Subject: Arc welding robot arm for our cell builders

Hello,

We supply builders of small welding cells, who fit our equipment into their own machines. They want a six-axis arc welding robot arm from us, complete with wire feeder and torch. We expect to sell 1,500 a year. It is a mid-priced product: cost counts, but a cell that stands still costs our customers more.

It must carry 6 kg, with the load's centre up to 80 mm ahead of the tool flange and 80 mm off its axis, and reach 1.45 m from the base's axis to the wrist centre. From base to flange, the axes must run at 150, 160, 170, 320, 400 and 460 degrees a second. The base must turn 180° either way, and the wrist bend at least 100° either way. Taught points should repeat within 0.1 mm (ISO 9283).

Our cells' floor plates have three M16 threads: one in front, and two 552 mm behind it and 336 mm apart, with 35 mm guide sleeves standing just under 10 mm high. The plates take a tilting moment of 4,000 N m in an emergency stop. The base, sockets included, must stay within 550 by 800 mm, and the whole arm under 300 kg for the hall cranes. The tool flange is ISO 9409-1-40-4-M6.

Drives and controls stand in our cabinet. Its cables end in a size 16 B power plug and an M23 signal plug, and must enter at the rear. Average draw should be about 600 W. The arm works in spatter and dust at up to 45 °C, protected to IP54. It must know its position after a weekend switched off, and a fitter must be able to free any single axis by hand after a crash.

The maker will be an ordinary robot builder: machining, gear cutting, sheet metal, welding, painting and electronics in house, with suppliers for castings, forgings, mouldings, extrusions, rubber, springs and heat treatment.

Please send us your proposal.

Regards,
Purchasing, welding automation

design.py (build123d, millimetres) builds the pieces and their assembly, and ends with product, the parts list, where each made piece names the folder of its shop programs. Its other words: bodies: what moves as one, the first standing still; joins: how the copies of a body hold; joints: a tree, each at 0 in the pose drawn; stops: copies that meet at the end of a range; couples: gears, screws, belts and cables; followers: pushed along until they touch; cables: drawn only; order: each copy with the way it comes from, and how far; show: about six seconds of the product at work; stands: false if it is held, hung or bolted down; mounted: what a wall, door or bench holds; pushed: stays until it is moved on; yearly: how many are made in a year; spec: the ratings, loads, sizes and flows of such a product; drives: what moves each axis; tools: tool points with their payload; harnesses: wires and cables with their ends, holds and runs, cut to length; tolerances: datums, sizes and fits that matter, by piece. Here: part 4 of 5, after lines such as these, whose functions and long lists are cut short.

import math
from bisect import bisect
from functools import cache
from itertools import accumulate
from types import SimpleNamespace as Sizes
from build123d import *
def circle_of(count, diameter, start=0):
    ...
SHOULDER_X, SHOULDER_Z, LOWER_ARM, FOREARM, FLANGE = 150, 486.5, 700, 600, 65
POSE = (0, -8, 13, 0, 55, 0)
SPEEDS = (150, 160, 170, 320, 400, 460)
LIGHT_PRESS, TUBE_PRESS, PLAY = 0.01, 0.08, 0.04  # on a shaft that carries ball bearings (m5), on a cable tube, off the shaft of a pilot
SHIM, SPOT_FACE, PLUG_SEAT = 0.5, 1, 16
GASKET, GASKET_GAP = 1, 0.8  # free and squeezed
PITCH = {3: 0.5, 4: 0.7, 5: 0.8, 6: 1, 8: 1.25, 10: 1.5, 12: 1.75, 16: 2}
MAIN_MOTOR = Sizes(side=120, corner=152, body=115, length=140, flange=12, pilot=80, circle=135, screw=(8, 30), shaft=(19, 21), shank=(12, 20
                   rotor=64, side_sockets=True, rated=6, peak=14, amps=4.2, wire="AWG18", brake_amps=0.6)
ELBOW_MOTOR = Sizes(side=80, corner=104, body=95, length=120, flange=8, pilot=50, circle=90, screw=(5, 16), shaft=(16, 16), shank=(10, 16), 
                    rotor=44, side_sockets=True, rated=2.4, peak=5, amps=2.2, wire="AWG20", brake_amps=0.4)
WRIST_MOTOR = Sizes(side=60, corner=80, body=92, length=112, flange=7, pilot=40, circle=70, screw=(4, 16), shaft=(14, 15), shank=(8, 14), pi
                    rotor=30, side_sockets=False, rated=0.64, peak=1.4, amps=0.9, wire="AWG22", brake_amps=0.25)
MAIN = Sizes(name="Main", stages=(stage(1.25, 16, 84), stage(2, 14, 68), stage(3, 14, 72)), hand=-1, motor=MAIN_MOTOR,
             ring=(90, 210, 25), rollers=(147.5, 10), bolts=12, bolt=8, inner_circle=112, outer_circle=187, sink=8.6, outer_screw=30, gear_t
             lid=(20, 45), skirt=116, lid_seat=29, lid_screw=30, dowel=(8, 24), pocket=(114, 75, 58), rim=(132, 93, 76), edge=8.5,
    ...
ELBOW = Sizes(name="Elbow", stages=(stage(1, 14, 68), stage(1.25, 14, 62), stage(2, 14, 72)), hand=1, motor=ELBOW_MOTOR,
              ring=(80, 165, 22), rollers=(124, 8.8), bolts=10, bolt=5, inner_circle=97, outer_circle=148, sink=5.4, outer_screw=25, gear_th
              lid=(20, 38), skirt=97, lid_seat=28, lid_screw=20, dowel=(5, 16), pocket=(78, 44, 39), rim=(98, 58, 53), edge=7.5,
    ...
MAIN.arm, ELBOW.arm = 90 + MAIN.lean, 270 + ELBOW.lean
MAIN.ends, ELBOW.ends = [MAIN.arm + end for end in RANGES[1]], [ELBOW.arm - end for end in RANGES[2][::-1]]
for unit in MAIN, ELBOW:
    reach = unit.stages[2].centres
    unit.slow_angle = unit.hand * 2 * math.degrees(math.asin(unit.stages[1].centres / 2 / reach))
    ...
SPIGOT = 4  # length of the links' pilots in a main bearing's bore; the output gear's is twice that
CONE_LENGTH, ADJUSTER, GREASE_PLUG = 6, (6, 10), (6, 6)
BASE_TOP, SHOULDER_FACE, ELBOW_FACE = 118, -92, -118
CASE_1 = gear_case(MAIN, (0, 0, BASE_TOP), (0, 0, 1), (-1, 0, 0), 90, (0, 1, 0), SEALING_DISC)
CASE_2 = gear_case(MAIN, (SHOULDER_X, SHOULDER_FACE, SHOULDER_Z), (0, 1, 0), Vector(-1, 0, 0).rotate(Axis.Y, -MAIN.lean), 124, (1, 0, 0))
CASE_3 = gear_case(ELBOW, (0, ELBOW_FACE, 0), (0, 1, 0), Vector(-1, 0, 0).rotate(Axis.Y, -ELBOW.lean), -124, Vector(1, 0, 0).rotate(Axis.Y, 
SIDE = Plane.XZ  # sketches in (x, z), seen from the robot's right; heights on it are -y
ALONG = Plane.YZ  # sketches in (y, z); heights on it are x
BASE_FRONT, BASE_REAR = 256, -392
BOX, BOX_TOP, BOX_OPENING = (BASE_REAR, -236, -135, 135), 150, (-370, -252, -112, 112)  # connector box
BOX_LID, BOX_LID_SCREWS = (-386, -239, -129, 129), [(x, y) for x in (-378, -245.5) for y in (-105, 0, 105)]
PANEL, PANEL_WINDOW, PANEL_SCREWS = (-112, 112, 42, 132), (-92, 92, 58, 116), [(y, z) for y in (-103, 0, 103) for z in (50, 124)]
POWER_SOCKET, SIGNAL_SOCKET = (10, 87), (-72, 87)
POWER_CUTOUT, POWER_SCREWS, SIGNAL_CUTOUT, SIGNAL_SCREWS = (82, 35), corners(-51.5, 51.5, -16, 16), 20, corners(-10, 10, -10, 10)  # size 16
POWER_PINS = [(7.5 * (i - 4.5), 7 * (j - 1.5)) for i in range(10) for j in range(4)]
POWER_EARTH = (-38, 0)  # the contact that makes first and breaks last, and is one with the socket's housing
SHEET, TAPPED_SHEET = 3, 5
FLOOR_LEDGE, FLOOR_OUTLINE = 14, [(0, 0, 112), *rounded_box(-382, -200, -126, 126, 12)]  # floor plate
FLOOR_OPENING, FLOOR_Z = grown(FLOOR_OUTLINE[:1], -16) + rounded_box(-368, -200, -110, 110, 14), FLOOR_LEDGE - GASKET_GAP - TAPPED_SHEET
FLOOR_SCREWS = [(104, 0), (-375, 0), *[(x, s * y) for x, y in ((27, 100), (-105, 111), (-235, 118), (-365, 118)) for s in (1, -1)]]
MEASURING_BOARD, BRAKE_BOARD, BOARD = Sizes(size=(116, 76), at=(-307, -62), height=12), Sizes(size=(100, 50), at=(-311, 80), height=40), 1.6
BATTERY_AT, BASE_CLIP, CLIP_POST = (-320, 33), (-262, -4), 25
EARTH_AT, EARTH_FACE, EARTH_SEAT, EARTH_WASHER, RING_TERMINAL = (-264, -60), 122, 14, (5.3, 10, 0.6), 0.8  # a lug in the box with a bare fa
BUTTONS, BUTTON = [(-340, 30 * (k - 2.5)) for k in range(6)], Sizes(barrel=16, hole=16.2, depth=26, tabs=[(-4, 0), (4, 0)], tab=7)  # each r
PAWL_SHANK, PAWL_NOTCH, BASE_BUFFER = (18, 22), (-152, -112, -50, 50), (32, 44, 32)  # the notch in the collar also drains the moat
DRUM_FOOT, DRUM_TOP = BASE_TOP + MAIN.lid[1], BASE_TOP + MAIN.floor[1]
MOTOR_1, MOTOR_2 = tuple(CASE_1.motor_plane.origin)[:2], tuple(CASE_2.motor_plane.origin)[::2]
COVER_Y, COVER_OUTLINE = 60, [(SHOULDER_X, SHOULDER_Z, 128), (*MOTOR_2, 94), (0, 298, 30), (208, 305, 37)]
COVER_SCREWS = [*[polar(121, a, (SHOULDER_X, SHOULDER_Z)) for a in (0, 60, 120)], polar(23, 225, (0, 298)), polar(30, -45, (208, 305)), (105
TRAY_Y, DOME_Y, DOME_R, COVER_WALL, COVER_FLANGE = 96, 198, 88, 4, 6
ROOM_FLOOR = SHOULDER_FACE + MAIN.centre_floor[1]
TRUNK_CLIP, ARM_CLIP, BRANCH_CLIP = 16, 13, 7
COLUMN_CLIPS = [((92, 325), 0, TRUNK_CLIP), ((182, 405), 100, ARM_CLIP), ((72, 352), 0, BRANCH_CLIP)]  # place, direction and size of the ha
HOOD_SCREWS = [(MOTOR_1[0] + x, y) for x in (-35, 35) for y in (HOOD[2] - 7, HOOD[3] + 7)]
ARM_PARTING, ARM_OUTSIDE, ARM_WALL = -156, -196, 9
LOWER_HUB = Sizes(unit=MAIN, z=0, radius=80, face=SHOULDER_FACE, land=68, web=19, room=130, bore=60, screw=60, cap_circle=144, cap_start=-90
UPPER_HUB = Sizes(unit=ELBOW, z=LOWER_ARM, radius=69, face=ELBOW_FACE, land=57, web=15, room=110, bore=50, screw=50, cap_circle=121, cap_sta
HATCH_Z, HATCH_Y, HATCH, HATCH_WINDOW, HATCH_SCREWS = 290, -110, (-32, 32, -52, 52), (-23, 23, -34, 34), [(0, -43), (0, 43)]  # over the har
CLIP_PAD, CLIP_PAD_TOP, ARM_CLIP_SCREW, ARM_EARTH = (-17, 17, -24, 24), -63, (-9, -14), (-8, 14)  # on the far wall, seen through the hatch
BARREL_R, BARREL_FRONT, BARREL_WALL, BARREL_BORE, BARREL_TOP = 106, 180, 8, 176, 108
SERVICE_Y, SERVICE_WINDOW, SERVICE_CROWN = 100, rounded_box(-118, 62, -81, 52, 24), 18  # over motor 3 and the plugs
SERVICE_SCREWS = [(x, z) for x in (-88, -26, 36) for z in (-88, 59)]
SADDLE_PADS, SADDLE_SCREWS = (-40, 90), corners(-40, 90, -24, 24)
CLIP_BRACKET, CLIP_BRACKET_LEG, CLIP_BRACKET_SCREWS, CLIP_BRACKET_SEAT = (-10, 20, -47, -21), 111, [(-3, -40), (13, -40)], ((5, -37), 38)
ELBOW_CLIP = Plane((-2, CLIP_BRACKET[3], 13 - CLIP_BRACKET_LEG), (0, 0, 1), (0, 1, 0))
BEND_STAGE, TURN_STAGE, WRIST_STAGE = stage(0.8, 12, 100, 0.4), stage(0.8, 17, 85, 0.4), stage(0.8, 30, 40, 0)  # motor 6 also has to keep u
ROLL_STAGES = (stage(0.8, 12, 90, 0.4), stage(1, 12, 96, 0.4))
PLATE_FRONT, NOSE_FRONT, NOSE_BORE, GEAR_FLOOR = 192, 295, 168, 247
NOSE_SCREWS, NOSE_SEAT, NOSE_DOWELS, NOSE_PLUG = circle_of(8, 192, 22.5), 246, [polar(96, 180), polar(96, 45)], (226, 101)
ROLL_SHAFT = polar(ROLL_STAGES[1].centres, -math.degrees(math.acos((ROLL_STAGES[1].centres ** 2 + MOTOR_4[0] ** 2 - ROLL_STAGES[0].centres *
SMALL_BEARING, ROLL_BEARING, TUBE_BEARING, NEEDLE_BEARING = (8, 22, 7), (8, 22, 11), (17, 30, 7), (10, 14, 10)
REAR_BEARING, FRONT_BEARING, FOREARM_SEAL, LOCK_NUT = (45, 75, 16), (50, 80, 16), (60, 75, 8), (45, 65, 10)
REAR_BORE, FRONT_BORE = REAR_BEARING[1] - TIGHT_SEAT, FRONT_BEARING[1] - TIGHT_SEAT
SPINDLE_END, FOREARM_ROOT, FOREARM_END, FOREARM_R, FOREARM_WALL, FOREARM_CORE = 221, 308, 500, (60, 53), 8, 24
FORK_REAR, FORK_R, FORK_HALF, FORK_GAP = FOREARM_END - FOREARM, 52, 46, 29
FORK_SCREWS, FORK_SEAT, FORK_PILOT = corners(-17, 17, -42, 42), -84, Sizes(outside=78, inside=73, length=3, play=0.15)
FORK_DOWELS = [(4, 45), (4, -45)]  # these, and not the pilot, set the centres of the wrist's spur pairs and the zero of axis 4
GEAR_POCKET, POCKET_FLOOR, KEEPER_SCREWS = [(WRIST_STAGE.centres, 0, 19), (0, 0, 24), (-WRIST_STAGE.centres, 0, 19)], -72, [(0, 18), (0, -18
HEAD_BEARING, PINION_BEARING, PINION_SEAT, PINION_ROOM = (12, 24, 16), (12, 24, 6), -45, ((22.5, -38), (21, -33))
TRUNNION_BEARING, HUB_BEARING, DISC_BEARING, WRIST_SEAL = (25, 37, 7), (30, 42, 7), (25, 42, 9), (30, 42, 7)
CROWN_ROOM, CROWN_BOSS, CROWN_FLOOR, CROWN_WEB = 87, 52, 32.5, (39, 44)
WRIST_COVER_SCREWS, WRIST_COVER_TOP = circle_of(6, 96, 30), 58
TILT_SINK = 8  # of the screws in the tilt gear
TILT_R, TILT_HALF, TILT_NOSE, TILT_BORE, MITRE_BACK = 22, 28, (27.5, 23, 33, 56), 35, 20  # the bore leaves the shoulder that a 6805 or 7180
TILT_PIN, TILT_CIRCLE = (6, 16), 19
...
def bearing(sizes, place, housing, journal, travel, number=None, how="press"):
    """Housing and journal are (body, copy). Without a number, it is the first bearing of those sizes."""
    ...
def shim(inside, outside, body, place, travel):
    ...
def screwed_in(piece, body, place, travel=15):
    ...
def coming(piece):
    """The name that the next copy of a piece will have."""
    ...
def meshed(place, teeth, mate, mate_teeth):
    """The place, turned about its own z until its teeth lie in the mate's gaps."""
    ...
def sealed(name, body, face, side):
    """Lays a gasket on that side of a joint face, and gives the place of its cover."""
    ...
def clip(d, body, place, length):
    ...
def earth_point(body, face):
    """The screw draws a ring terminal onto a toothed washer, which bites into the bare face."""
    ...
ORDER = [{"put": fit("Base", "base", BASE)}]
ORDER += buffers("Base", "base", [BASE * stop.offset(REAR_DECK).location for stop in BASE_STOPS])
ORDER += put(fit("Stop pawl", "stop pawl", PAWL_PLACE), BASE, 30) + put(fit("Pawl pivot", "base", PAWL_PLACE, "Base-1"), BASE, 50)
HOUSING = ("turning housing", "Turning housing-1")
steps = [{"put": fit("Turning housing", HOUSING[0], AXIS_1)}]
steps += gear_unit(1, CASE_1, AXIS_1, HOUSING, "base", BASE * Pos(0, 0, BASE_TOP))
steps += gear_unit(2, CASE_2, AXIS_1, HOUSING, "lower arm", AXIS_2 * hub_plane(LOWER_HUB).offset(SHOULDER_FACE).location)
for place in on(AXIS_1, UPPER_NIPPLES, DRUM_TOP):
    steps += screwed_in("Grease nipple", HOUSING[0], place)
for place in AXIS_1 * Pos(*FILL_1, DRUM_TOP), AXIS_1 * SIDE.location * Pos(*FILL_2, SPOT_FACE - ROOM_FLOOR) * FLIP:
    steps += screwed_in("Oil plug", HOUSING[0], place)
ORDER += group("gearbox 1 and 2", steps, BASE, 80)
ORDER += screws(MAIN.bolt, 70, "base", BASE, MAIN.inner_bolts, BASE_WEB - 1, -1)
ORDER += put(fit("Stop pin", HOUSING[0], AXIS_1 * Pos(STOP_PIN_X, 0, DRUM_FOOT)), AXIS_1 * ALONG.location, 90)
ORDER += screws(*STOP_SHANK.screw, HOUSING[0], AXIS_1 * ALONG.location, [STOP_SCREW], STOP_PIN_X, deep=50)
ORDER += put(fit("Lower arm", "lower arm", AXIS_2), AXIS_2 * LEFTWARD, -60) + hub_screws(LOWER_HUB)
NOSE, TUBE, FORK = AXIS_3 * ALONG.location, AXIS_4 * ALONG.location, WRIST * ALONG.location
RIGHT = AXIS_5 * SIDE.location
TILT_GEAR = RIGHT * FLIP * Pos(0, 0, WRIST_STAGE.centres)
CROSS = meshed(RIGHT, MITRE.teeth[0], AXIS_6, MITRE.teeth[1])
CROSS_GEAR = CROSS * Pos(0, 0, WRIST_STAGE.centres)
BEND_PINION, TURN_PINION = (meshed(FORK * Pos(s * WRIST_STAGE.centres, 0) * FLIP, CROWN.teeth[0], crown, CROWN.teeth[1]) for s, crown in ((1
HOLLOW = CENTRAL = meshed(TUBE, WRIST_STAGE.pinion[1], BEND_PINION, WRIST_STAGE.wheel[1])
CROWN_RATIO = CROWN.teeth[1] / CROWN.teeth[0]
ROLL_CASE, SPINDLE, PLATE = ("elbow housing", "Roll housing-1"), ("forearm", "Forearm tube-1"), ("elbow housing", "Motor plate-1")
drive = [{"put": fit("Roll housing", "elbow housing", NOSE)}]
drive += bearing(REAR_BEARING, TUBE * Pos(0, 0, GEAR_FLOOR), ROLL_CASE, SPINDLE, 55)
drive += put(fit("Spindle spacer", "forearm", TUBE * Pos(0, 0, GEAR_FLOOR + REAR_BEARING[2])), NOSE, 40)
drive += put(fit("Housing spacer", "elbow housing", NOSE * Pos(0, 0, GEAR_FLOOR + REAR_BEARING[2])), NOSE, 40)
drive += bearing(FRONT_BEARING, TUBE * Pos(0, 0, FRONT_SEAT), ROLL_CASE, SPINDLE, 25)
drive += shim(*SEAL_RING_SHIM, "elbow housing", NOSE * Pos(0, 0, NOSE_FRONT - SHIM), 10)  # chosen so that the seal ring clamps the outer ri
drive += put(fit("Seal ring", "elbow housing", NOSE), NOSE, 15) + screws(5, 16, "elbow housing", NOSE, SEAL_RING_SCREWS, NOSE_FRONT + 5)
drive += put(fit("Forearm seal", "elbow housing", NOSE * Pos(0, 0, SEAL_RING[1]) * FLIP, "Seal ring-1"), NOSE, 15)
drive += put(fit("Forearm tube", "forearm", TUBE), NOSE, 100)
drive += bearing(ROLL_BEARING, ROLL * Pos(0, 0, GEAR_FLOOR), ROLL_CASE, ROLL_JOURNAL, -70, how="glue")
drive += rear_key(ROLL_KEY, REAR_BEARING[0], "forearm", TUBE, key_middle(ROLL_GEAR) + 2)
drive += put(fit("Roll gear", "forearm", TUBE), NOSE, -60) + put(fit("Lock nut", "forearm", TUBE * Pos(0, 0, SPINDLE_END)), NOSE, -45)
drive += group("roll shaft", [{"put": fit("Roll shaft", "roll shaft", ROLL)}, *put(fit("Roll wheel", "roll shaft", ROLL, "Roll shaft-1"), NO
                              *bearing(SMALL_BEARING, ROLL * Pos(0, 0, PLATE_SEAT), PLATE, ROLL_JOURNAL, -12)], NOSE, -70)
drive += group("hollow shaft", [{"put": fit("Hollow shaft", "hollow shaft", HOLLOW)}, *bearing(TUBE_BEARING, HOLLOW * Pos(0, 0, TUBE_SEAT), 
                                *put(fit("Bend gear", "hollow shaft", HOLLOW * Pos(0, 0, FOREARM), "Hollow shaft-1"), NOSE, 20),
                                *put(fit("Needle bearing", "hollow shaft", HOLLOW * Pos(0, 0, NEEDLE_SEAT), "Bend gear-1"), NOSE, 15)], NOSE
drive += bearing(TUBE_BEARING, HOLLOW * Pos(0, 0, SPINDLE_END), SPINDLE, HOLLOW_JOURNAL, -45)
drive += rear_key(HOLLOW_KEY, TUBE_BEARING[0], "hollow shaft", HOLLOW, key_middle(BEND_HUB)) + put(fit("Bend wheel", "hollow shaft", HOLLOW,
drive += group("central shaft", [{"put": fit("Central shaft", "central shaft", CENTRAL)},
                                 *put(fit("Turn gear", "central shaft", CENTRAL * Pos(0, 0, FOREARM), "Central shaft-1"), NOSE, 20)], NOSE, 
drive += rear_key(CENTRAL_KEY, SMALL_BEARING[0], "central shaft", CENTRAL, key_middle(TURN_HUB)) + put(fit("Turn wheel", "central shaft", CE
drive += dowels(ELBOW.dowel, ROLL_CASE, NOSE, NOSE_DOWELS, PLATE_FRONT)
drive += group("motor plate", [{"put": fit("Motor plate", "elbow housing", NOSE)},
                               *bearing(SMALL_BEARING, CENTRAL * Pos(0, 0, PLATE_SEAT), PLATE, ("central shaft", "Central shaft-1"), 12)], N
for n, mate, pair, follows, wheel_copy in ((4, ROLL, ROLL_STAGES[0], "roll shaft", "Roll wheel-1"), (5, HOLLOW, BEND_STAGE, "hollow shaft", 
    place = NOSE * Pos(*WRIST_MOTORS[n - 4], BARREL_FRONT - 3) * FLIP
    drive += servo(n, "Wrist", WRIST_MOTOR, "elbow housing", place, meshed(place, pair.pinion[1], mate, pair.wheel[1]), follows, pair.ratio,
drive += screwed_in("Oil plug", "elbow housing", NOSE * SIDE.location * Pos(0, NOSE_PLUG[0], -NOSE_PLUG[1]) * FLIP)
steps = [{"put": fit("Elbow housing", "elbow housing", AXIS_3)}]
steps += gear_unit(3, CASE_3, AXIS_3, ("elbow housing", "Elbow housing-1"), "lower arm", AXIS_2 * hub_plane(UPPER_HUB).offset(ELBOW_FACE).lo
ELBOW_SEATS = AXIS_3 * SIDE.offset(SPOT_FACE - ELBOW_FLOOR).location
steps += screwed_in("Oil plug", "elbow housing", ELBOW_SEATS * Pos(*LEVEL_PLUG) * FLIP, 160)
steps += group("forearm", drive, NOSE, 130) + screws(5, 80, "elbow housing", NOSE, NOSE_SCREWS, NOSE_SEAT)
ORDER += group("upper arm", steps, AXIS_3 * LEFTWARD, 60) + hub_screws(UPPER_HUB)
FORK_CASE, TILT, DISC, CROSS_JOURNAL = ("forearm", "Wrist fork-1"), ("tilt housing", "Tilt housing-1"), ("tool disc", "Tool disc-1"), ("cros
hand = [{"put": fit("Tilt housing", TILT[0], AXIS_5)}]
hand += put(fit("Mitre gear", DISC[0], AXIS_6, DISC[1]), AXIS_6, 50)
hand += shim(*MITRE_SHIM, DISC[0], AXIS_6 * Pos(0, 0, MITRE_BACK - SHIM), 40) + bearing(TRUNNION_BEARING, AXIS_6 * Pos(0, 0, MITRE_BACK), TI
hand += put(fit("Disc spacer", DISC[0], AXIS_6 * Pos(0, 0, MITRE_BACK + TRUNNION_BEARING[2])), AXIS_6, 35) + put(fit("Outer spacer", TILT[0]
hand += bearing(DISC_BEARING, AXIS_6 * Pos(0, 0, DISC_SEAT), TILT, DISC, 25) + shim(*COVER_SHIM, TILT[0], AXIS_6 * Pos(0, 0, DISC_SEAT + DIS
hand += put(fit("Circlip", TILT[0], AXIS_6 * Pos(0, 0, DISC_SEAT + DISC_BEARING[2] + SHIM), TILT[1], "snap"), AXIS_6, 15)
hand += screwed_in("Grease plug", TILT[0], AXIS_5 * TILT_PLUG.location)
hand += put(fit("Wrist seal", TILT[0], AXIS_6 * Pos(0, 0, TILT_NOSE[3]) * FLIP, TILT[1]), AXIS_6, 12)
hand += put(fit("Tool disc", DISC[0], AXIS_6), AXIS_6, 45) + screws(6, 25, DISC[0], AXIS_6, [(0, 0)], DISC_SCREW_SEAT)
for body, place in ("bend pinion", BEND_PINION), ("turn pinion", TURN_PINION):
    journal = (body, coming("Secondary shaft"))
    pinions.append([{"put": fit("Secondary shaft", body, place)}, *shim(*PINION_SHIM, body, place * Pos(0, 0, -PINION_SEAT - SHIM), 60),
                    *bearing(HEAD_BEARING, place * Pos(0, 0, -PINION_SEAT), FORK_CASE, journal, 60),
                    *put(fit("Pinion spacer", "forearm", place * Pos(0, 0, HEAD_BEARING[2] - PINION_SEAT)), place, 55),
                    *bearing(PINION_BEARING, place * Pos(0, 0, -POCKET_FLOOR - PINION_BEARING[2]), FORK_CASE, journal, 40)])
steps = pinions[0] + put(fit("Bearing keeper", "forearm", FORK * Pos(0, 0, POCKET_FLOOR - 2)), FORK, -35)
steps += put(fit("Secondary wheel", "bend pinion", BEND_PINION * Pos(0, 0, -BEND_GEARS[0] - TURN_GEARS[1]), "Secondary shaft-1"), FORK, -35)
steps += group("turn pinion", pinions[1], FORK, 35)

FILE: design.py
steps += put(fit("Secondary wheel", "turn pinion", meshed(TURN_PINION * FLIP, WRIST_STAGE.wheel[1], CENTRAL, WRIST_STAGE.pinion[1]), "Secondary shaft-2"), FORK, -35)
steps = [{"put": fit("Wrist fork", "forearm", WRIST)}, *group("secondary shafts", steps, FORK, -75), *screws(3, 8, "forearm", FORK, KEEPER_SCREWS, POCKET_FLOOR - 2, -1)]
steps += put(fit("Wrist seal", "forearm", RIGHT * FLIP * Pos(0, 0, CROWN_WEB[0] - 1 - WRIST_SEAL[2]), FORK_CASE[1]), RIGHT, -20)
steps += group("tilt housing", hand, FORK, 90)
steps += put(fit("Tilt gear", TILT[0], TILT_GEAR), TILT_GEAR, 30) + screws(4, 25, TILT[0], RIGHT * FLIP, TILT_SCREWS, CROWN_WEB[1] + 1 + HUB_BEARING[2] - TILT_SINK)
steps += put(fit("Spring pin {}x{}".format(*TILT_PIN), TILT[0], on(RIGHT * FLIP, TILT_PINS, MITRE_BACK), TILT[1]), TILT_GEAR, 35)
steps += group("cross shaft", [{"put": fit("Cross gear", "cross shaft", CROSS_GEAR)},
                               *bearing(HUB_BEARING, CROSS * Pos(0, 0, CROWN_WEB[0] - 1 - HUB_BEARING[2]), FORK_CASE, CROSS_JOURNAL, -25),
                               *shim(*CROSS_SHIM, "cross shaft", CROSS * Pos(0, 0, MITRE_BACK + TRUNNION_BEARING[2]), -12),
                               *bearing(TRUNNION_BEARING, CROSS * Pos(0, 0, MITRE_BACK), TILT, CROSS_JOURNAL, -12),
                               *shim(*MITRE_SHIM, "cross shaft", CROSS * Pos(0, 0, MITRE_BACK - SHIM), -12),
                               *put(fit("Mitre gear", "cross shaft", CROSS, CROSS_JOURNAL[1]), CROSS, -20)], RIGHT, 45)
for side, journal in (WRIST * SIDE.location, CROSS_JOURNAL), (WRIST * SIDE.location * FLIP, (TILT[0], "Tilt gear-1")):
    cover = coming("Wrist cover")
    steps += group(cover.lower().replace("-", " "), [{"put": fit("Wrist cover", "forearm", side)}, *shim(*COVER_SHIM, "forearm", side * Pos(0, 0, CROWN_WEB[1] + 1 + HUB_BEARING[2]), -12),
                                                     *bearing(HUB_BEARING, side * Pos(0, 0, CROWN_WEB[1] + 1), ("forearm", cover), journal, -12)], side, 15)
    steps += screws(3, 10, "forearm", side, WRIST_COVER_SCREWS, FORK_HALF + 3)
for plane in FORK_PLUGS:
    steps += screwed_in("Grease plug", "forearm", WRIST * plane.location)
ORDER += dowels(ELBOW.dowel, SPINDLE, TUBE * FLIP, FORK_DOWELS, -FOREARM_END) + group("wrist", steps, FORK, 40)
for spots, side in (FORK_SCREWS[:2], -1), (FORK_SCREWS[2:], 1):
    ORDER += [{"put": fit("Screw M6x30, thread lock", "forearm", on(FORK, spots, FORK_SEAT)), "path": [way(FORK, 0, 0, 68), way(FORK, 0, side * 70, 0)]}]

# ---------------------------------------------------------------- boards, sockets and covers
FLOOR = BASE * Pos(0, 0, FLOOR_Z + TAPPED_SHEET)
steps = [{"put": fit("Floor plate", "base", BASE * Pos(0, 0, FLOOR_Z))}]
for piece, board in ("Measuring board", MEASURING_BOARD), ("Brake board", BRAKE_BOARD):
    place = FLOOR * Pos(*board.at, board.height)
    steps += put(fit(f"Standoff M3x{board.height}", "base", on(place, board_holes(board), -board.height)), FLOOR, 10)
    steps += put(fit(piece, "base", place), FLOOR, 20) + screws(3, 8, "base", place, board_holes(board), BOARD)
steps += put(fit("Backup battery", "base", FLOOR * Pos(*BATTERY_AT)), FLOOR, 20) + screws(3, 8, "base", FLOOR * Pos(*BATTERY_AT), BATTERY_SCREWS, 3, lock="nylon patch")
steps += screwed_in("Clip post", "base", FLOOR * Pos(*BASE_CLIP) * Pos(0, clip_reach(TRUNK_CLIP)))
sealed("Floor", "base", BASE * Pos(0, 0, FLOOR_LEDGE), -1)
ORDER += group("floor plate", steps, BASE, -80) + screws(5, 12, "base", BASE, FLOOR_SCREWS, FLOOR_Z, -1)

REAR = sealed("Panel", "base", BASE * ALONG.offset(BASE_REAR).location, -1) * Pos(0, 0, -TAPPED_SHEET)
ORDER += put(fit("Connector plate", "base", REAR), REAR, -20) + screws(5, 12, "base", REAR, PANEL_SCREWS, 0, -1)
ORDER += put(fit("Power socket", "base", REAR * Pos(*POWER_SOCKET)), REAR, -20) + screws(4, 10, "base", REAR * Pos(*POWER_SOCKET), POWER_SCREWS, -5, -1)
ORDER += put(fit("Signal socket", "base", REAR * Pos(*SIGNAL_SOCKET)), REAR, -20) + screws(3, 8, "base", REAR * Pos(*SIGNAL_SOCKET), SIGNAL_SCREWS, -3, -1)

# The arm's harness goes in now, from the elbow down with its small plugs ahead; then the open clips and the slit grommet go round it, each through its own opening.
ORDER += put(fit("Hood grommet", HOUSING[0], AXIS_1 * Pos(0, 0, DRUM_TOP + GASKET_GAP), HOUSING[1]), AXIS_1 * ALONG.location, -12)
for spot, heading, d in COLUMN_CLIPS:
    ORDER += clip(d, HOUSING[0], AXIS_1 * SIDE.location * Pos(*spot, -ROOM_FLOOR) * Rot(0, 0, heading) * FLIP, 12)
ORDER += clip(TRUNK_CLIP, "base", FLOOR * Pos(*BASE_CLIP, CLIP_POST), 10)
ARM_PAD = AXIS_2 * HATCH_PLANE.offset(CLIP_PAD_TOP).location
ORDER += clip(ARM_CLIP, "lower arm", ARM_PAD * Pos(*ARM_CLIP_SCREW) * Rot(0, 0, 90) * Pos(0, -clip_reach(ARM_CLIP)), 10)
BRACKET_PLACE = ELBOW_SEATS * Pos(0, 0, -BRACKET)
ORDER += group("elbow clip", [{"put": fit("Clip bracket", "elbow housing", BRACKET_PLACE)}, *clip(ARM_CLIP, "elbow housing", BRACKET_PLACE * ELBOW_CLIP.location, 10)], BRACKET_PLACE, -160)
ORDER += screws(5, 12, "elbow housing", BRACKET_PLACE, CLIP_BRACKET_SCREWS, 0, -1, 140)
BASE_EARTH_PLACE, ARM_EARTH_PLACE = BASE * Pos(*EARTH_AT, EARTH_FACE), ARM_PAD * Pos(*ARM_EARTH, -SPOT_FACE)
ORDER += earth_point("base", BASE_EARTH_PLACE) + earth_point("lower arm", ARM_EARTH_PLACE)

BOX_PLACE = sealed("Box", "base", BASE * Pos(0, 0, BOX_TOP), 1)
steps = [{"put": fit("Box lid", "base", BOX_PLACE)}, *put(fit("Release button", "base", on(BOX_PLACE, BUTTONS, SHEET)), BASE, 40), *put(fit("Button nut", "base", on(BOX_PLACE, BUTTONS)), BASE, -40)]
steps += put(fit("Lifting sign", "base", BOX_PLACE * Pos(0, 0, SHEET), "Box lid-1", "glue"), BASE, 20)
ORDER += group("box lid", steps, BASE, 45) + screws(5, 12, "base", BOX_PLACE, BOX_LID_SCREWS, SHEET)

HATCH_PLACE = sealed("Hatch", "lower arm", AXIS_2 * HATCH_PLANE.location, 1)
ORDER += put(fit("Arm hatch", "lower arm", HATCH_PLACE), HATCH_PLACE, 20) + screws(5, 12, "lower arm", HATCH_PLACE, HATCH_SCREWS, SHEET)

for piece, hub in ("Shoulder cap", LOWER_HUB), ("Elbow cap", UPPER_HUB):
    place = sealed(piece, "lower arm", AXIS_2 * hub_plane(hub).offset(ARM_OUTSIDE).location, -1)
    ORDER += put(fit(piece, "lower arm", place), place, -20) + screws(5, 12, "lower arm", place, cap_screws(hub), -SHEET, -1)
for piece, body, place, spots, travel in (("Motor hood", "turning housing", AXIS_1 * Pos(0, 0, DRUM_TOP), HOOD_SCREWS, 160),
                                          ("Shoulder cover", "turning housing", AXIS_1 * SIDE.offset(-COVER_Y).location, COVER_SCREWS, -140),
                                          ("Service cover", "elbow housing", AXIS_3 * SIDE.offset(-SERVICE_Y).location, SERVICE_SCREWS, -20)):
    side = math.copysign(1, travel)
    place = sealed("Hood" if piece == "Motor hood" else piece.split()[0], body, place, side)
    ORDER += put(fit(piece, body, place), place, travel) + screws(5, 16, body, place, spots, side * COVER_FLANGE, side, abs(travel))

# ---------------------------------------------------------------- feeder and torch
TOP, FEEDER_PLACE = AXIS_3 * Pos(0, 0, BARREL_TOP), AXIS_3 * Pos(FEEDER_X, 0, SHELF_Z + BRACKET)
ORDER += put(fit("Feeder saddle", "elbow housing", TOP), TOP, 50) + screws(8, 16, "elbow housing", TOP, SADDLE_SCREWS, BRACKET)
ORDER += put(fit("Insulator", "elbow housing", on(TOP, INSULATORS, BRACKET)), TOP, 15)
ORDER += put(fit("Feeder shelf", "elbow housing", AXIS_3 * Pos(0, 0, SHELF_Z)), TOP, 40) + screws(5, 12, "elbow housing", AXIS_3, INSULATORS, SHELF_Z + BRACKET)
ORDER += put([fit(f"Wire feeder {part}", "elbow housing", FEEDER_PLACE)[0] for part in ("case", "drive")], TOP, 30)
ORDER += screws(5, 12, "elbow housing", FEEDER_PLACE, FEEDER_FEET, FEEDER_RAIL)

TOOL = AXIS_6 * Pos(0, 0, FLANGE)
HOLDER = TOOL * Pos(0, 0, ADAPTER[1] + MOUNT[1])
TORCH = HOLDER * Pos(0, TORCH_OFFSET)
ORDER += put(fit("Flange dowel", DISC[0], TOOL * Pos(*TOOL_FLANGE.dowel, -6), DISC[1]), TOOL, 10)
ORDER += put(fit("Insulating flange", DISC[0], TOOL), TOOL, 15) + put(fit("Washer M6", DISC[0], on(TOOL, TOOL_FLANGE.screws, ADAPTER_SEAT)), TOOL, 15)
ORDER += screws(6, 16, DISC[0], TOOL, TOOL_FLANGE.screws, ADAPTER_SEAT + WASHER[2])
steps = [{"put": fit("Collision mount", DISC[0], TOOL * Pos(0, 0, ADAPTER[1]))}, *put(fit("Flange dowel", DISC[0], TOOL * Pos(*TOOL_FLANGE.dowel, ADAPTER[1] - 7), "Collision mount-1"), TOOL, -10)]
steps += dowels(ELBOW.dowel, (DISC[0], "Collision mount-1"), HOLDER * FLIP, MOUNT_DOWELS, 0)
ORDER += group("collision mount", steps, TOOL, 15) + screws(5, 20, DISC[0], TOOL, ADAPTER_SCREWS, ADAPTER[1] + 6)
ORDER += put(fit("Torch holder", DISC[0], HOLDER), TOOL, 15) + screws(5, 20, DISC[0], HOLDER, MOUNT_SCREWS, HOLDER_THICK - 8)
ORDER += put(fit("Torch body", DISC[0], TORCH, "Torch holder-1", "clamp"), TOOL, -60)
ORDER += screws(5, 25, DISC[0], HOLDER * ALONG.location, [(HOLDER_SCREW, HOLDER_THICK / 2)], HOLDER_LUG[1])
ORDER += put(fit("Torch neck", DISC[0], TORCH), TOOL, 20) + put(fit("Gas nozzle", DISC[0], TORCH * NECK_END), TORCH * NECK_END, 20)

# ================================================================ wiring
MOTORS = [(f"{kind} motor-{k}", f"{kind} motor rotor-{k}", motor, PLACES[f"{kind} motor"][k - 1])
          for kind, motor, count in (("Main", MAIN_MOTOR, 2), ("Elbow", ELBOW_MOTOR, 1), ("Wrist", WRIST_MOTOR, 3)) for k in range(1, count + 1)]

LINK_NETS, BRAKE_SUPPLY = ["+24V", "GND", "TX+", "TX-", "RX+", "RX-"], ["RELEASE", "0V", "HAND24V"]
CORE_COLOURS = ("white", "brown", "green", "yellow", "grey", "pink", "blue", "red")
PAIR_CABLE = {"kind": "2x0.08 screened robot cable, one twisted pair in PTFE, served screen and drain wire", "d": 2}  # thin, so that it bears the twist in axes 1 to 3


def resolver_nets(n):
    """A pair each for excitation, sine and cosine; the thermistor, which lies in a chain through all motors; and the screens of these four pairs."""
    return [f"{name}{pole}" for name in (f"EXC{1 + (n > 3)}", f"SIN{n}", f"COS{n}") for pole in "+-"] + [f"PTC{n - 1}", f"PTC{n}" if n < 6 else "GND"] + ["SCREEN"] * 4


def end(copy, by, frame, at, out, row=None, **more):
    return {"on": copy, "by": by, "at": point(frame, *at), "out": way(frame, *out), **({"row": way(frame, *row)} if row else {}), **more}


def clipped(d, k):
    place, copy = PLACES[f"Harness clip {d}"][k - 1], f"Harness clip {d}-{k}"
    return {"by": copy, "after": copy, "at": point(place, 0, 0, d / 2 + 2), "along": way(place, 1, 0, 0)}


def breakout(frame, at, along, **more):
    return {"at": point(frame, *at), "along": way(frame, *along), **more}


def led(frame, *spots):
    return [point(frame, *spot) for spot in spots]


POWER_PLACE, SIGNAL_PLACE = PLACES["Power socket"][0], PLACES["Signal socket"][0]
ENDS, WIRES, RESOLVER_CABLES = {"brakes": {"board": "Brake board-1", "ref": "J2"}}, [], []
for n, (copy, _, motor, place) in enumerate(MOTORS, 1):
    mouths, out = motor_sockets(motor)
    for name, plug, mouth in zip(("motor", "resolver"), ("Mini-Fit 2x3", "Micro-Fit 2x6"), mouths):
        ENDS[f"{name} {n}"] = end(copy, plug, place, mouth, out, (0, 1, 0), keyed="by the length of its branch, and numbered")
    ENDS[f"input {n}"] = {"board": "Measuring board-1", "ref": f"J{n}", "keyed": "by the length of its branch, and numbered"}
    for k, (net, colour) in enumerate(((f"U{n}", "black"), (f"V{n}", "brown"), (f"W{n}", "grey"), ("PE", "green-yellow")), 1):
        WIRES.append([net, f"power.{4 * n - 4 + k}", f"motor {n}.{k}", f"{motor.wire} PTFE 600 V {colour}", motor.amps * (net != "PE")])
    WIRES += [[f"BRAKE{n}", f"brakes.{n}", f"motor {n}.5", "AWG24 PTFE 600 V red", motor.brake_amps], ["0V", f"brakes.{n + 6}", f"motor {n}.6", "AWG24 PTFE 600 V blue", motor.brake_amps]]
    cores = [[net, str(k), str(k), colour, 0.02] for k, (net, colour) in enumerate(zip(resolver_nets(n), CORE_COLOURS + ("screen",) * 4), 1)]
    RESOLVER_CABLES += [PAIR_CABLE | {"from": f"input {n}", "to": f"resolver {n}", "cores": [*cores[2 * k:2 * k + 2], cores[8 + k]]} for k in range(4)]

ENDS["arm earth"] = end("Screw M5x10, dry-2", "ring M5", ARM_EARTH_PLACE, (0, 0, EARTH_WASHER[2]), (0, 1, 0), (0, 0, 1), after="Screw M5x10, dry-2")
WIRES.append(["PE", "power.25", "arm earth.1", "AWG18 PTFE 600 V green-yellow"])

# Over each joint the bundle lies loose in a braid, and is clipped with that axis at the middle of its range.
HOLDS = {"base clip": clipped(TRUNK_CLIP, 2), "column clip": clipped(TRUNK_CLIP, 1), "branch clip": clipped(BRANCH_CLIP, 1),
         "hood": breakout(AXIS_1, (MOTOR_1[0], 13, 338), (0, 0, 1)), "dome": breakout(AXIS_1, (123, 122, MOTOR_2[1]), (0, 1, 0)),
         "shoulder clip": clipped(ARM_CLIP, 1), "arm clip": clipped(ARM_CLIP, 2), "elbow clip": clipped(ARM_CLIP, 3) | {"after": "@elbow clip"}}
RUNS = [{"via": ["power", 148, *led(BASE, (-345, 8, 88), (-305, -2, 56)), "base clip"], "cover": "ties"},
        {"via": ["brakes", 158, *led(BASE, (-286, 56, 96), (-304, 30, 88), (-304, 4, 60)), "base clip"], "cover": "ties"},
        *[[f"input {k + 1}", length, *led(BASE, (-338 + 18 * (k % 3), -72 + 8 * (k // 3), 72), (-322 + 6 * (k % 3), -24, 58)), "base clip"] for k, length in enumerate((175, 165, 165, 165, 140, 170))],
        {"via": ["base clip", 630, *led(BASE, (-170, -2, 38), (-70, 0, 30), (-15, 0, 58), (0, 0, 110), (0, 0, 235)), *led(AXIS_1, (2, 10, 282), (18, 43, 306), (50, 57, 321)), "column clip"], "cover": "braid"},
        ["column clip", 150, *led(AXIS_1, (135, 57, 328), (172, 58, 354)), "shoulder clip"],
        {"via": ["column clip", 260, *led(AXIS_1, (150, 72, 318), (184, 79, 340), (152, 78, 362), (110, 56, 355)), "branch clip", 275,
                 *led(AXIS_1, (30, 56, 346), (5, 44, 330), (-4, 16, 312), (-30, 4, 300), (-62, 4, 300), (-110, 13, 308)), "hood"], "cover": "ties"},
        *[["hood", 74, *led(AXIS_1, (MOTOR_1[0] + side, 6, 378)), f"{name} 1"] for name, side in (("motor", -9), ("resolver", 9))],
        ["column clip", 200, *led(AXIS_1, (140, 64, 348), (136, 68, 408), (124, 95, 438)), "dome"],
        *[["dome", 76, *led(AXIS_1, (116, 170, MOTOR_2[1] + side)), f"{name} 2"] for name, side in (("motor", -9), ("resolver", 9))],
        {"via": ["shoulder clip", 600, *led(AXIS_1, (173, 76, 450), (157, 68, 486), (150, 25, 492), (150, -90, 486)), *led(AXIS_2, (0, -140, 12), (0, -156, 70), (-5, -162, 200)), "arm clip"], "cover": "braid"},
        ["arm clip", 140, *led(AXIS_2, (-12, -160, 335), (0, -160, 360), (10, -168, 348)), "arm earth"],
        {"via": ["arm clip", 638, *led(AXIS_2, (-4, -160, 420), (0, -162, 630), (0, -152, 685), (0, -110, 700)), *led(AXIS_3, (0, -50, 0), (-1, 5, -7)), "elbow clip"], "cover": "braid"}]
for n, length, spots in ((3, 70, [(-4, 88, -13)]), (4, 125, [(4, 92, -6), (22, 92, 4), (24, 66, 2)]), (5, 210, [(0, 94, 2), (6, 88, 34), (14, 40, 44), (24, 0, 44)]),
                         (6, 200, [(4, 94, -24), (14, 86, -52), (24, 40, -54), (30, 2, -46)])):
    RUNS += [{"via": ["elbow clip", length, *led(AXIS_3, *spots), f"{name} {n}"], "cover": "ties"} for name in ("motor", "resolver")]


def power_pins(*numbers):
    return end("Power socket-1", "solder", POWER_PLACE, (*POWER_PINS[numbers[len(numbers) // 2] - 1], 12), (0, 0, 1), pins={str(k): point(POWER_PLACE, *POWER_PINS[k - 1], 12) for k in numbers})


BUTTON_TIP = -BUTTON.depth - BUTTON.tab
HARNESSES = [
    {"name": "Arm", "after": "Signal socket-1", "ends": ENDS | {"power": power_pins(*range(1, 26))}, "holds": HOLDS, "runs": RUNS, "wires": WIRES, "cables": RESOLVER_CABLES},
    {"name": "Brake supply", "after": "Signal socket-1", "ends": {"power": power_pins(37, 38, 39), "board": {"board": "Brake board-1", "ref": "J1"}},
     "runs": [["power", 155, *led(BASE, (-330, 50, 100), (-288, 80, 100)), "board"]],
     "wires": [[net, f"power.{37 + k}", f"board.{k + 1}", f"AWG20 PTFE {colour}", 2.4] for k, (net, colour) in enumerate(zip(BRAKE_SUPPLY, ("red", "blue", "orange")))]},
    {"name": "Earth", "after": "Screw M5x10, dry-1",
     "ends": {"socket": end("Power socket-1", "ferrule", POWER_PLACE, (*POWER_EARTH, 12), (0, 0, 1)),
              "lug": end("Screw M5x10, dry-1", "ring M5", BASE_EARTH_PLACE, (0, 0, EARTH_WASHER[2]), (-1, 0, 0), (0, 0, 1))},
     "runs": [["socket", 130, *led(BASE, (-335, -36, 94)), "lug"]], "wires": [["PE", "socket.1", "lug.1", "2.5 mm2 green-yellow"]]},
    {"name": "Buttons", "after": "Box gasket-1",
     "ends": {"board": {"board": "Brake board-1", "ref": "J3"}}
     | {f"button {n}": end(f"Release button-{n}", "solder", place, (0, 0, BUTTON_TIP), (0, 0, -1), pins={str(k): point(place, *tab, BUTTON_TIP) for k, tab in enumerate(BUTTON.tabs, 1)})
        for n, place in enumerate(PLACES["Release button"], 1)},
     "holds": {"fan": breakout(BASE, (-295, 10, 112), (-0.6, -0.8, 0))},
     "runs": [{"via": ["board", 170, *led(BASE, (-318, 84, 112), (-280, 56, 124)), "fan"], "cover": "ties"},
              *[["fan", length, *led(BASE, (x + 14, 0.85 * y, 106)), f"button {n}"] for n, ((x, y), length) in enumerate(zip(BUTTONS, (110, 85, 65, 60, 70, 95)), 1)]],
     "wires": [wire for n, (_, _, motor, _) in enumerate(MOTORS, 1)
               for wire in ([f"BRAKE{n}", f"board.{n}", f"button {n}.1", "AWG24 PTFE red", motor.brake_amps], ["BUTTONS", f"board.{n + 6}", f"button {n}.2", "AWG24 PTFE orange", motor.brake_amps])]},
    {"name": "Crash switch", "after": "Gas nozzle-1",
     "ends": {"mount": end("Collision mount-1", "lead", HOLDER, (0, MOUNT[0] / 2 - 2, -44), (0, 1, 0)), "torch": end("Torch body-1", "M8 3", TORCH, (0, -21, -10), (0, -1, 0), exit=way(TORCH, 0, 0, -1))},
     "runs": [["mount", 50, "torch"]],
     "cables": [{"kind": "2x0.25 PUR cable", "d": 3.5, "from": "mount", "to": "torch", "cores": [["CRASH1", "1", "1", "brown", 0.05], ["CRASH2", "2", "3", "blue", 0.05]]}]},
    {"name": "Link", "after": "Signal socket-1",
     "ends": {"socket": end("Signal socket-1", "solder", SIGNAL_PLACE, (0, 0, 12), (0, 0, 1), pins={str(k): point(SIGNAL_PLACE, *spot, 12) for k, spot in enumerate(circle_of(6, 10), 1)}),
              "board": {"board": "Measuring board-1", "ref": "J7"}},
     "runs": [{"via": ["socket", 78, *led(BASE, (-360, -58, 78)), "board"], "cover": "twisted"}],
     "wires": [[net, f"socket.{k}", f"board.{k}", f"AWG24 PTFE {colour}", 0.2] for k, (net, colour) in enumerate(zip(LINK_NETS, CORE_COLOURS), 1)]},
    {"name": "Battery", "after": "Backup battery-1", "ends": {"pack": end("Backup battery-1", "lead", FLOOR * Pos(*BATTERY_AT), (-20, -18, 28), (0, -1, 0)), "board": {"board": "Measuring board-1", "ref": "J8"}},
     "runs": [["pack", 115, *led(BASE, (-332, -10, 38), (-290, -28, 48)), "board"]], "wires": [["BATTERY", "pack.1", "board.1", "AWG24 red", 0.01], ["GND", "pack.2", "board.2", "AWG24 black", 0.01]]},
]

# ================================================================ what each piece is
ORANGE, DARK = "#dd4a22 paint", "#20242c paint"
GEAR_STEEL, ALUMINIUM, SHEET_STEEL = "case-hardening steel 16MnCr5", "aluminium A356", "mild steel S235"
MADE = [("cast iron", ORANGE, ["Base", "Main gear lid"]),
        ("ductile iron", ORANGE, ["Turning housing", "Shoulder gear lid", "Lower arm", "Forearm tube"]),
        ("cast steel", ORANGE, ["Wrist fork", "Tilt housing"]),
        (ALUMINIUM, ORANGE, ["Elbow housing", "Elbow gear lid", "Roll housing", "Shoulder cover", "Motor hood", "Service cover", "Shoulder cap", "Elbow cap"]),
        ("aluminium 6061-T6", ORANGE, ["Motor plate", "Seal ring", "Wrist cover"]),
        ("aluminium 6061-T6", "aluminium", ["Torch holder"]),
        (SHEET_STEEL, ORANGE, ["Box lid", "Arm hatch"]),
        (SHEET_STEEL, DARK, ["Feeder saddle", "Feeder shelf"]),
        (SHEET_STEEL, "zinc steel", ["Floor plate", "Connector plate", "Bearing keeper", "Clip bracket"]),
        ("structural steel S355", "zinc steel", ["Stop pawl"]),
        ("steel C45", "steel", ["Main cable tube", "Elbow cable tube", "Spindle spacer", "Pinion spacer", "Disc spacer", "Outer spacer", "Housing spacer", "Hollow shaft"]),
        ("hardened shaft steel", "ground steel", ["Central shaft"]),
        ("alloy steel 42CrMo4", "steel", ["Tool disc"]),
        ("alloy steel 42CrMo4", "blackened steel", ["Stop pin", "Pawl pivot"]),
        (GEAR_STEEL, "steel", [f"{kind} {gear}" for kind in ("Main", "Elbow") for gear in ("output gear", "slow shaft", "slow wheel", "fast shaft", "fast wheel", "pinion")]),
        (GEAR_STEEL, "steel", ["Wrist pinion", "Short pinion", "Roll wheel", "Roll shaft", "Roll gear", "Bend wheel", "Turn wheel", "Bend gear", "Turn gear", "Secondary wheel", "Secondary shaft",
                               "Tilt gear", "Cross gear", "Mitre gear"]),
        ("rubber", "black rubber", [name for name in PLACES if name.endswith("gasket")]),  # nitrile
        ("PA6", "black plastic", ["Main cable liner", "Elbow cable liner"]),
        ("phenolic laminate", "black plastic", ["Insulating flange"]),
        ("FR4", "green", ["Measuring board", "Brake board"])]
PIECES = {name: {"folder": name.lower().replace(" ", "_"), "material": material, "finish": finish} for material, finish, names in MADE for name in names}


def bought(name, material, finish, grams, **more):
    return {"bought": name, "material": material, "finish": finish, "grams": grams, **more}


def threads(spots, d, start, end, male=False, pitch=None):
    return [{"male": male, "d": d, "pitch": pitch or PITCH[d], "from": [*spot, start], "to": [*spot, end]} for spot in spots]


def post(name, material, finish, grams, size, length, stud):
    return bought(name, material, finish, grams, threads=threads([(0, 0)], size, length, length - min(10, length - 3)) + threads([(0, 0)], size, 0, -stud, True))


STANDARDS = {"Screw": "ISO4762", "Dowel": "ISO2338", "Washer": "ISO7089", "O-ring": "ORING"}
for name in PLACES:
    kind, _, size = name.partition(" ")
    if kind in STANDARDS:
        PIECES[name] = {"bought": f"{STANDARDS[kind]} {size.split(',')[0]}"}
    elif kind == "Shim":
        inside, outside = map(int, size.split("x"))
        PIECES[name] = bought(f"precision shim ring {inside} x {outside}, chosen from 0.2 to 0.8 in steps of 0.02", "steel", "steel", round((outside ** 2 - inside ** 2) * SHIM * 0.0062, 1))
    elif kind == "Spring":
        d, length = map(int, size.split()[1].split("x"))
        PIECES[name] = bought(f"slotted spring pin ISO 8752 {d} x {length}, heavy duty", "spring steel", "blackened steel", round(d * d * length * 0.0038, 1))
    elif kind == "Key":
        PIECES[name] = bought(f"parallel key DIN 6885 A {size}", "steel", "steel", round(math.prod(map(int, size.split("x"))) * 0.007, 1))
OTHER_BEARINGS = {"32005": ("tapered roller bearing 32005", 115), "30202": ("tapered roller bearing 30202", 55), "30203": ("tapered roller bearing 30203", 79),
                  "7009": ("angular contact ball bearing 7009 AC, for pairs preloaded to 700 N", 240), "7010": ("angular contact ball bearing 7010 AC, for pairs preloaded to 700 N", 260),
                  "30/8": ("double row angular contact ball bearing 30/8-2RS", 20),
                  "6805": ("sealed ball bearing 6805-2RS", 22), "6806": ("sealed ball bearing 6806-2RS", 26), "6903": ("sealed ball bearing 6903-2RS", 17),
                  "5901": ("needle roller and angular contact ball bearing NKIA 5901", 40),
                  "71805": ("angular contact ball bearing 71805, for preloaded pairs", 21), "71905": ("angular contact ball bearing 71905, for preloaded pairs", 42)}
for number, sizes in BEARINGS.items():
    for ring, share in ("outer", 0.7), ("inner", 0.3):
        PIECES[ring_name(number, ring)] = {"bought": f"BEARING {number}"} if number not in OTHER_BEARINGS else bought(
            "{}, {} x {} x {}".format(OTHER_BEARINGS[number][0], *sizes), "bearing steel", "ground steel", round(OTHER_BEARINGS[number][1] * share))
for number, grams in ("32005", 3), ("30203", 2.5):
    PIECES["Sealing disc {}x{}".format(*BEARINGS[number])] = bought(f"sheet steel sealing disc (Nilos ring) for the cage side of a {number}", "steel", "zinc steel", grams)
for kind, sizes in ("Base", BASE_BUFFER), ("Main", MAIN.buffer), ("Elbow", ELBOW.buffer):
    PIECES[f"{kind} stop buffer"] = bought("polyurethane buffer block {} x {} x {}, 95 Shore A, with a steel bush for M6".format(*sizes), "rubber", "black rubber", round(math.prod(sizes) * 0.0012))
for unit, load, outer, inner in (MAIN, 76.8, 3041, 1859), (ELBOW, 50.9, 1500, 1110):
    name = "bolted crossed roller bearing {} x {} x {}, static {} kN, sealed on its outer side, inner ring with plain holes and a pin hole".format(*unit.ring, load)
    PIECES[f"{unit.name} bearing outer ring"] = bought(name, "bearing steel", "ground steel", outer)
    PIECES[f"{unit.name} bearing inner ring"] = bought(name, "bearing steel", "ground steel", inner)
    PIECES["Diamond pin {}x{}".format(*unit.dowel)] = bought("hardened diamond locating pin {} x {}, shank m6, head f7".format(*unit.dowel), "steel", "ground steel", round(unit.dowel[0] ** 2 * unit.dowel[1] * 0.005))
for name, sizes in (("Main hub seal", MAIN.hub_seal), ("Main tube seal", MAIN.tube_seal), ("Elbow hub seal", ELBOW.hub_seal), ("Elbow tube seal", ELBOW.tube_seal), ("Forearm seal", FOREARM_SEAL), ("Wrist seal", WRIST_SEAL)):
    PIECES[name] = bought("rotary shaft seal {} x {} x {}, type A, nbr".format(*sizes), "rubber", "black rubber", round((sizes[1] ** 2 - sizes[0] ** 2) * sizes[2] * 0.0016))
# The wrist's brakes slip before they pass the torque that its gears are limited to.
for kind, motor, watts, brake, case, rotor in ("Main", MAIN_MOTOR, 1500, 9, 5400, 1700), ("Elbow", ELBOW_MOTOR, 750, 3.2, 2200, 700), ("Wrist", WRIST_MOTOR, 200, 0.5, 1050, 320):
    name = f"AC servo motor 400 V {watts} W, {motor.rated} N m rated, {motor.peak} N m peak, 5000 rpm, {motor.side} mm flange, with resolver and holding brake {brake} N m, oil-tight at the shaft, shaft end bored and cross-drilled"
    PIECES[f"{kind} motor"], PIECES[f"{kind} motor rotor"] = bought(name, "steel", "black paint", case), bought(name, "steel", "steel", rotor)
FEEDER_NAME, TORCH_NAME = "robot wire feeder, four rolls, 500 A, with gas valve and Euro connector", "MIG robot torch 350 A, gas cooled, 22 degree neck"
PIECES |= {
    "Flange dowel": {"bought": "ISO2338 6x12"},
    "Set screw M{}x{}".format(*ADJUSTER): {"bought": "ISO4026 M{}x{}".format(*ADJUSTER)},
    "Grease plug": {"bought": "ISO4026 M{}x{}".format(*GREASE_PLUG)},
    "Grease nipple": bought("grease nipple M6, DIN 71412 A, straight", "steel", "zinc steel", 3.1, threads=threads([(0, 0)], 6, 0, -5.5, True)),
    "Toothed washer": bought("toothed lock washer DIN 6798 A 5.3", "spring steel", "zinc steel", 0.3),
    "Release button": bought("panel push button 16 mm, momentary, flush, 3 A, sealed, marked with its axis", "stainless steel 304", "stainless steel", 16, threads=threads([(0, 0)], BUTTON.barrel, 0, -15, True, 1)),
    "Button nut": bought("panel nut M16x1", "brass", "nickel", 2.8, threads=threads([(0, 0)], BUTTON.barrel, 0, -3, pitch=1)),
    "Lifting sign": bought("self-adhesive printed aluminium sign 60 x 200 x 1, showing all three sling legs, with axis 1 at 0, axis 2 at 10 and axis 3 at 65 degrees", "aluminium", "#f2c21a paint", 32),
    "Oil plug": bought("screw plug DIN 908 M10x1.5 with captive seal", "steel", "zinc steel", 8, threads=threads([(0, 0)], 10, 0, -8, True)),
    "Lock nut": bought("self-locking bearing lock nut M45x1.5", "steel", "steel", 120, threads=threads([(0, 0)], LOCK_NUT[0], 0, LOCK_NUT[2], pitch=1.5)),
    "Hood grommet": bought("slit slide-in cable grommet with a 24 mm sleeve, nbr", "rubber", "black rubber", 18),
    "Needle bearing": bought("drawn cup needle bearing HK 1010, {} x {} x {}".format(*NEEDLE_BEARING), "bearing steel", "steel", 4),
    "Circlip": bought("internal circlip DIN 472 42 x 1.75", "spring steel", "blackened steel", 5, flexible=True),
    "Clip post": post(f"hexagon standoff M5 x {CLIP_POST}, male and female, with thread lock", "steel", "zinc steel", 10, 5, CLIP_POST, TAPPED_SHEET),

    "Insulator": post("polyester standoff insulator M5 x {1}, {0} across flats".format(*INSULATOR), "bakelite", "black plastic", 45, 5, INSULATOR[1], BRACKET),
    **{f"Standoff M3x{b.height}": post(f"hexagon standoff M3 x {b.height}, male and female", "brass", "brass", b.height / 5, 3, b.height, 5) for b in (MEASURING_BOARD, BRAKE_BOARD)},
    **{f"Harness clip {d}": bought(f"rubber-lined P-clip {d} x 12, DIN 3016", "steel", "zinc steel", 9) for d in (TRUNK_CLIP, ARM_CLIP, BRANCH_CLIP)},
    "Backup battery": bought("lithium primary battery pack 3.6 V 17 Ah with fuse, protection diode and lead, for the turn counters", "ABS", "dark grey plastic", 125),
    "Power socket": bought("heavy-duty bulkhead connector size 16 B, 40 crimp pins and a leading earth contact, 400 V 10 A", "aluminium", "grey paint", 210),
    "Signal socket": bought("M23 flange connector, 9 solder pins, 125 V 7 A", "zinc", "nickel", 45),
    "Wire feeder case": bought(FEEDER_NAME, "PA6-GF30", "#b3202c plastic", 1300),
    "Wire feeder drive": bought(FEEDER_NAME, "PA6-GF30", "black plastic", 4000),
    "Collision mount": bought("torch collision mount with cut-out switch, 68 x 80", "aluminium", "aluminium", 630, threads=threads(MOUNT_SCREWS, 5, MOUNT[1], MOUNT[1] - 10)),
    "Torch body": bought(TORCH_NAME, "PA6-GF30", "black plastic", 520),
    "Torch neck": bought(TORCH_NAME, "stainless steel", "dark grey paint", 260),
    "Gas nozzle": bought(TORCH_NAME, "copper", "copper", 90),
}

RATIOS = (MAIN.ratio, MAIN.ratio, ELBOW.ratio, ROLL_STAGES[0].ratio * ROLL_STAGES[1].ratio, *[first.ratio * WRIST_STAGE.ratio * CROWN_RATIO for first in (BEND_STAGE, TURN_STAGE)])
EFFICIENCY = (0.95, 0.95, 0.95, 0.95, 0.9, 0.88)
TORQUE_LIMITS = {5: (20, 36), 6: (10, 24)}  # the controller's current limits, set by the bevel pinion and by the mitre gears
DRIVES = []
for k, ((case, rotor, motor, _), ratio, share) in enumerate(zip(MOTORS, RATIOS, EFFICIENCY)):
    rated, peak = TORQUE_LIMITS.get(k + 1, (int(motor.rated * ratio * share), int(motor.peak * ratio * share)))
    DRIVES.append({"joint": f"axis {k + 1}", "by": [case, rotor], "rated": rated, "peak": peak, "speed": SPEEDS[k], "brake": True, **({"with": f"axis {k}"} if k > 3 else {})})


def hose(d, *stations):
    return {"d": d, "finish": "black rubber", "through": [[body, point(frame, *spot), way(frame, *heading)] for body, frame, spot, heading in stations]}


# The welding set's conduits hang free outside the arm: torch hose with the wire's liner, supply hose from the power source, and wire conduit.
SUPPLY_INLET, WIRE_INLET = ((FEEDER.rear - 20, *spot) for spot, _ in FEEDER_INLETS)
HOSES = [
    hose(TORCH_HOSE, ("elbow housing", FEEDER_PLACE, (HOSE_START, *FEEDER.outlet), (1, 0, 0)), ("elbow housing", AXIS_3, (650, -35, 280), (1, 0.3, -0.9)), ("tool disc", TORCH, (0, 0, -TORCH_TAIL), (0, 0, 1))),
    hose(FEEDER_INLETS[0][1], ("elbow housing", FEEDER_PLACE, SUPPLY_INLET, (-1, 0, 0)), ("elbow housing", AXIS_3, (-345, -60, 60), (-0.15, 0, -1)), ("turning housing", AXIS_1, (-320, -80, 560), (-0.05, 0, -1)),
         ("base", BASE, (-500, -100, 250), (-1, 0, -0.8)), ("base", BASE, (-1000, -107, 18), (-1, 0, 0))),
    hose(FEEDER_INLETS[1][1], ("elbow housing", FEEDER_PLACE, WIRE_INLET, (-1, 0, 0)), ("elbow housing", AXIS_3, (-470, -60, 120), (0, 0, -1)), ("elbow housing", AXIS_3, (-368, -66, -40), (0.3, 0, -1))),
]


def along_seam(sideways, up=0):
    goal = Pos(0, sideways, up) * BASE.inverse() * AXIS_5 * Rot(POSE[5], 0, 0)
    x, y, z = goal.position
    out, high = math.hypot(x, y) - SHOULDER_X, z - SHOULDER_Z
    span = math.hypot(out, high)
    arm = [math.atan2(y, x), math.atan2(out, high) - math.acos((LOWER_ARM ** 2 + span ** 2 - FOREARM ** 2) / (2 * LOWER_ARM * span)), math.asin((LOWER_ARM ** 2 + FOREARM ** 2 - span ** 2) / (2 * LOWER_ARM * FOREARM))]
    hand = (Rot(0, 0, math.degrees(arm[0])) * Rot(0, math.degrees(arm[1] + arm[2]), 0)).inverse() * goal
    ahead, left, top = way(hand, 1, 0, 0), way(hand, 0, 1, 0), way(hand, 0, 0, 1)
    angles = [*arm, math.atan2(ahead[1], -ahead[2]), math.acos(ahead[0]), math.atan2(left[0], top[0])]
    return {f"axis {k + 1}": round(math.degrees(angle) - POSE[k], 1) for k, angle in enumerate(angles)}


SHOW = [{"move": along_seam(-300, 250) | {"axis 4": 0, "axis 5": -70, "axis 6": 0}, "seconds": 1.3}, {"move": along_seam(-600, 120) | {"axis 5": 46}, "seconds": 1.2}, {"move": along_seam(-600), "seconds": 0.5},
        *[{"move": along_seam(sideways), "seconds": 0.5, "steady": True} for sideways in range(-500, 1, 100)]]


def bored(d, position, spots, *planes, size="H7"):
    return [{"at": list(plane.from_local_coords(spot)), "d": d, "size": size, "position": position} for plane in planes for spot in spots]


def dowelled(unit, position, spots, *planes, seats=()):
    return {"features": [*bored(unit.dowel[0], position, spots, *planes), *seats]}


def gear_seats(unit, position, *cases):
    """The dowel holes and both shafts' seats, which are bored in one set-up: in the housing of these cases, or with none in the lid."""
    planes = lambda height: [case.plane.offset(height + 4) for case in cases] or [Plane.XY.offset(unit.lid[1] - 4)]
    return dowelled(unit, position, unit.dowels, *planes(unit.lid[1]), seats=[seat for spot, rings, _ in unit.seats for seat in bored(rings[1], position, [spot], *planes(unit.floor[0]))])


TOLERANCES = {"Turning housing": gear_seats(MAIN, 0.06, CASE_1, CASE_2),
              **{f"{kind} gear lid": gear_seats(MAIN, 0.035) for kind in ("Main", "Shoulder")},
              "Lower arm": {"datums": [[0, SHOULDER_FACE, LOWER_HUB.land - 3], [(MAIN.ring[0] - PLAY) / 2, SHOULDER_FACE + SPIGOT / 2, 0]],
                            "features": [{"at": [(ELBOW.ring[0] - PLAY) / 2, ELBOW_FACE + SPIGOT / 2, LOWER_ARM], "position": 0.1}, {"at": [0, ELBOW_FACE, LOWER_ARM + UPPER_HUB.land - 3], "place": 0.1}]},
              "Elbow housing": gear_seats(ELBOW, 0.03, CASE_3),
              "Elbow gear lid": gear_seats(ELBOW, 0.03),
              "Roll housing": dowelled(ELBOW, 0.025, NOSE_DOWELS, Plane.XY.offset(PLATE_FRONT + 2),
                                       seats=[*bored(ROLL_BEARING[1], 0.025, [ROLL_SHAFT], Plane.XY.offset(GEAR_FLOOR + 4)),
                                              *bored(REAR_BORE, 0.05, [(0, 0)], Plane.XY.offset(GEAR_FLOOR + 8), size="JS6"),
                                              *bored(FRONT_BORE, 0.05, [(0, 0)], Plane.XY.offset(FRONT_SEAT + 8), size="JS6")]),
              "Forearm tube": dowelled(ELBOW, 0.03, FORK_DOWELS, Plane.XY.offset(FOREARM_END - 4)),
              "Wrist fork": dowelled(ELBOW, 0.025, FORK_DOWELS, ALONG.offset(FORK_REAR + 4), seats=bored(PINION_BEARING[1], 0.025, circle_of(2, 2 * WRIST_STAGE.centres), ALONG.offset(POCKET_FLOOR + 4))),
              "Motor plate": dowelled(ELBOW, 0.025, NOSE_DOWELS, Plane.XY.offset(PLATE_FRONT - 2), seats=bored(SMALL_BEARING[1], 0.025, [(0, 0), ROLL_SHAFT], Plane.XY.offset(PLATE_FRONT - 4)))}


if __name__ == "__main__":
    assembly = Compound(children=[
        PLACES["Base"][0] * make_base(),  # Base-1
        *[place * make_buffer(*BASE_BUFFER) for place in PLACES["Base stop buffer"]],  # Base stop buffer
        PLACES["Stop pawl"][0] * make_stop_pawl(),  # Stop pawl-1
        PLACES["Pawl pivot"][0] * make_pawl_pivot(),  # Pawl pivot-1
        PLACES["Turning housing"][0] * make_turning_housing(),  # Turning housing-1
        *[place * make_main_cable_tube() for place in PLACES["Main cable tube"]],  # Main cable tube
        PLACES["Main gear lid"][0] * make_main_gear_lid(),  # Main gear lid-1
        *[place * make_main_cable_liner() for place in PLACES["Main cable liner"]],  # Main cable liner
        PLACES["Sealing disc 17x40"][0] * make_sealing_disc(*MAIN.fast_bearing),  # Sealing disc 17x40-1
        PLACES["Sealing disc 25x47"][0] * make_sealing_disc(*MAIN.slow_bearing),  # Sealing disc 25x47-1
        *[place * make_outer_ring(*BEARINGS["30203"]) for place in PLACES["Bearing 30203 outer ring"]],  # Bearing 30203 outer ring
        *[place * make_inner_ring(*BEARINGS["30203"]) for place in PLACES["Bearing 30203 inner ring"]],  # Bearing 30203 inner ring
        *[place * make_main_fast_shaft() for place in PLACES["Main fast shaft"]],  # Main fast shaft
        *[place * make_key(6, 6, 10) for place in PLACES["Key 6x6x10"]],  # Key 6x6x10
        *[place * make_main_fast_wheel() for place in PLACES["Main fast wheel"]],  # Main fast wheel
        *[place * make_shim(34, 40) for place in PLACES["Shim 34x40"]],  # Shim 34x40
        *[place * make_outer_ring(*BEARINGS["32005"]) for place in PLACES["Bearing 32005 outer ring"]],  # Bearing 32005 outer ring
        *[place * make_inner_ring(*BEARINGS["32005"]) for place in PLACES["Bearing 32005 inner ring"]],  # Bearing 32005 inner ring
        *[place * make_main_slow_shaft() for place in PLACES["Main slow shaft"]],  # Main slow shaft
        *[place * make_key(8, 7, 18) for place in PLACES["Key 8x7x18"]],  # Key 8x7x18
        *[place * make_main_slow_wheel() for place in PLACES["Main slow wheel"]],  # Main slow wheel
        *[place * make_shim(41, 47) for place in PLACES["Shim 41x47"]],  # Shim 41x47
        *[place * make_seal(*MAIN.hub_seal) for place in PLACES["Main hub seal"]],  # Main hub seal
        *[place * make_roller_outer_ring(MAIN) for place in PLACES["Main bearing outer ring"]],  # Main bearing outer ring
        *[place * make_roller_inner_ring(MAIN) for place in PLACES["Main bearing inner ring"]],  # Main bearing inner ring
        *[place * make_main_output_gear() for place in PLACES["Main output gear"]],  # Main output gear
        *[place * make_spring_pin(12, 50) for place in PLACES["Spring pin 12x50"]],  # Spring pin 12x50
        *[place * make_seal(*MAIN.tube_seal) for place in PLACES["Main tube seal"]],  # Main tube seal
        *[place * make_dowel(8, 24) for place in PLACES["Dowel 8x24"]],  # Dowel 8x24
        *[place * make_diamond_pin(8, 24) for place in PLACES["Diamond pin 8x24"]],  # Diamond pin 8x24
        *[place * make_set_screw(*ADJUSTER) for place in PLACES["Set screw M6x10"]],  # Set screw M6x10
        *[place * make_grease_nipple() for place in PLACES["Grease nipple"]],  # Grease nipple
        *[place * make_oil_plug() for place in PLACES["Oil plug"]],  # Oil plug
        *[place * make_motor_case(MAIN_MOTOR) for place in PLACES["Main motor"]],  # Main motor
        *[place * make_motor_rotor(MAIN_MOTOR) for place in PLACES["Main motor rotor"]],  # Main motor rotor
        *[place * make_main_pinion() for place in PLACES["Main pinion"]],  # Main pinion
        *[place * make_spring_pin(4, 18) for place in PLACES["Spring pin 4x18"]],  # Spring pin 4x18
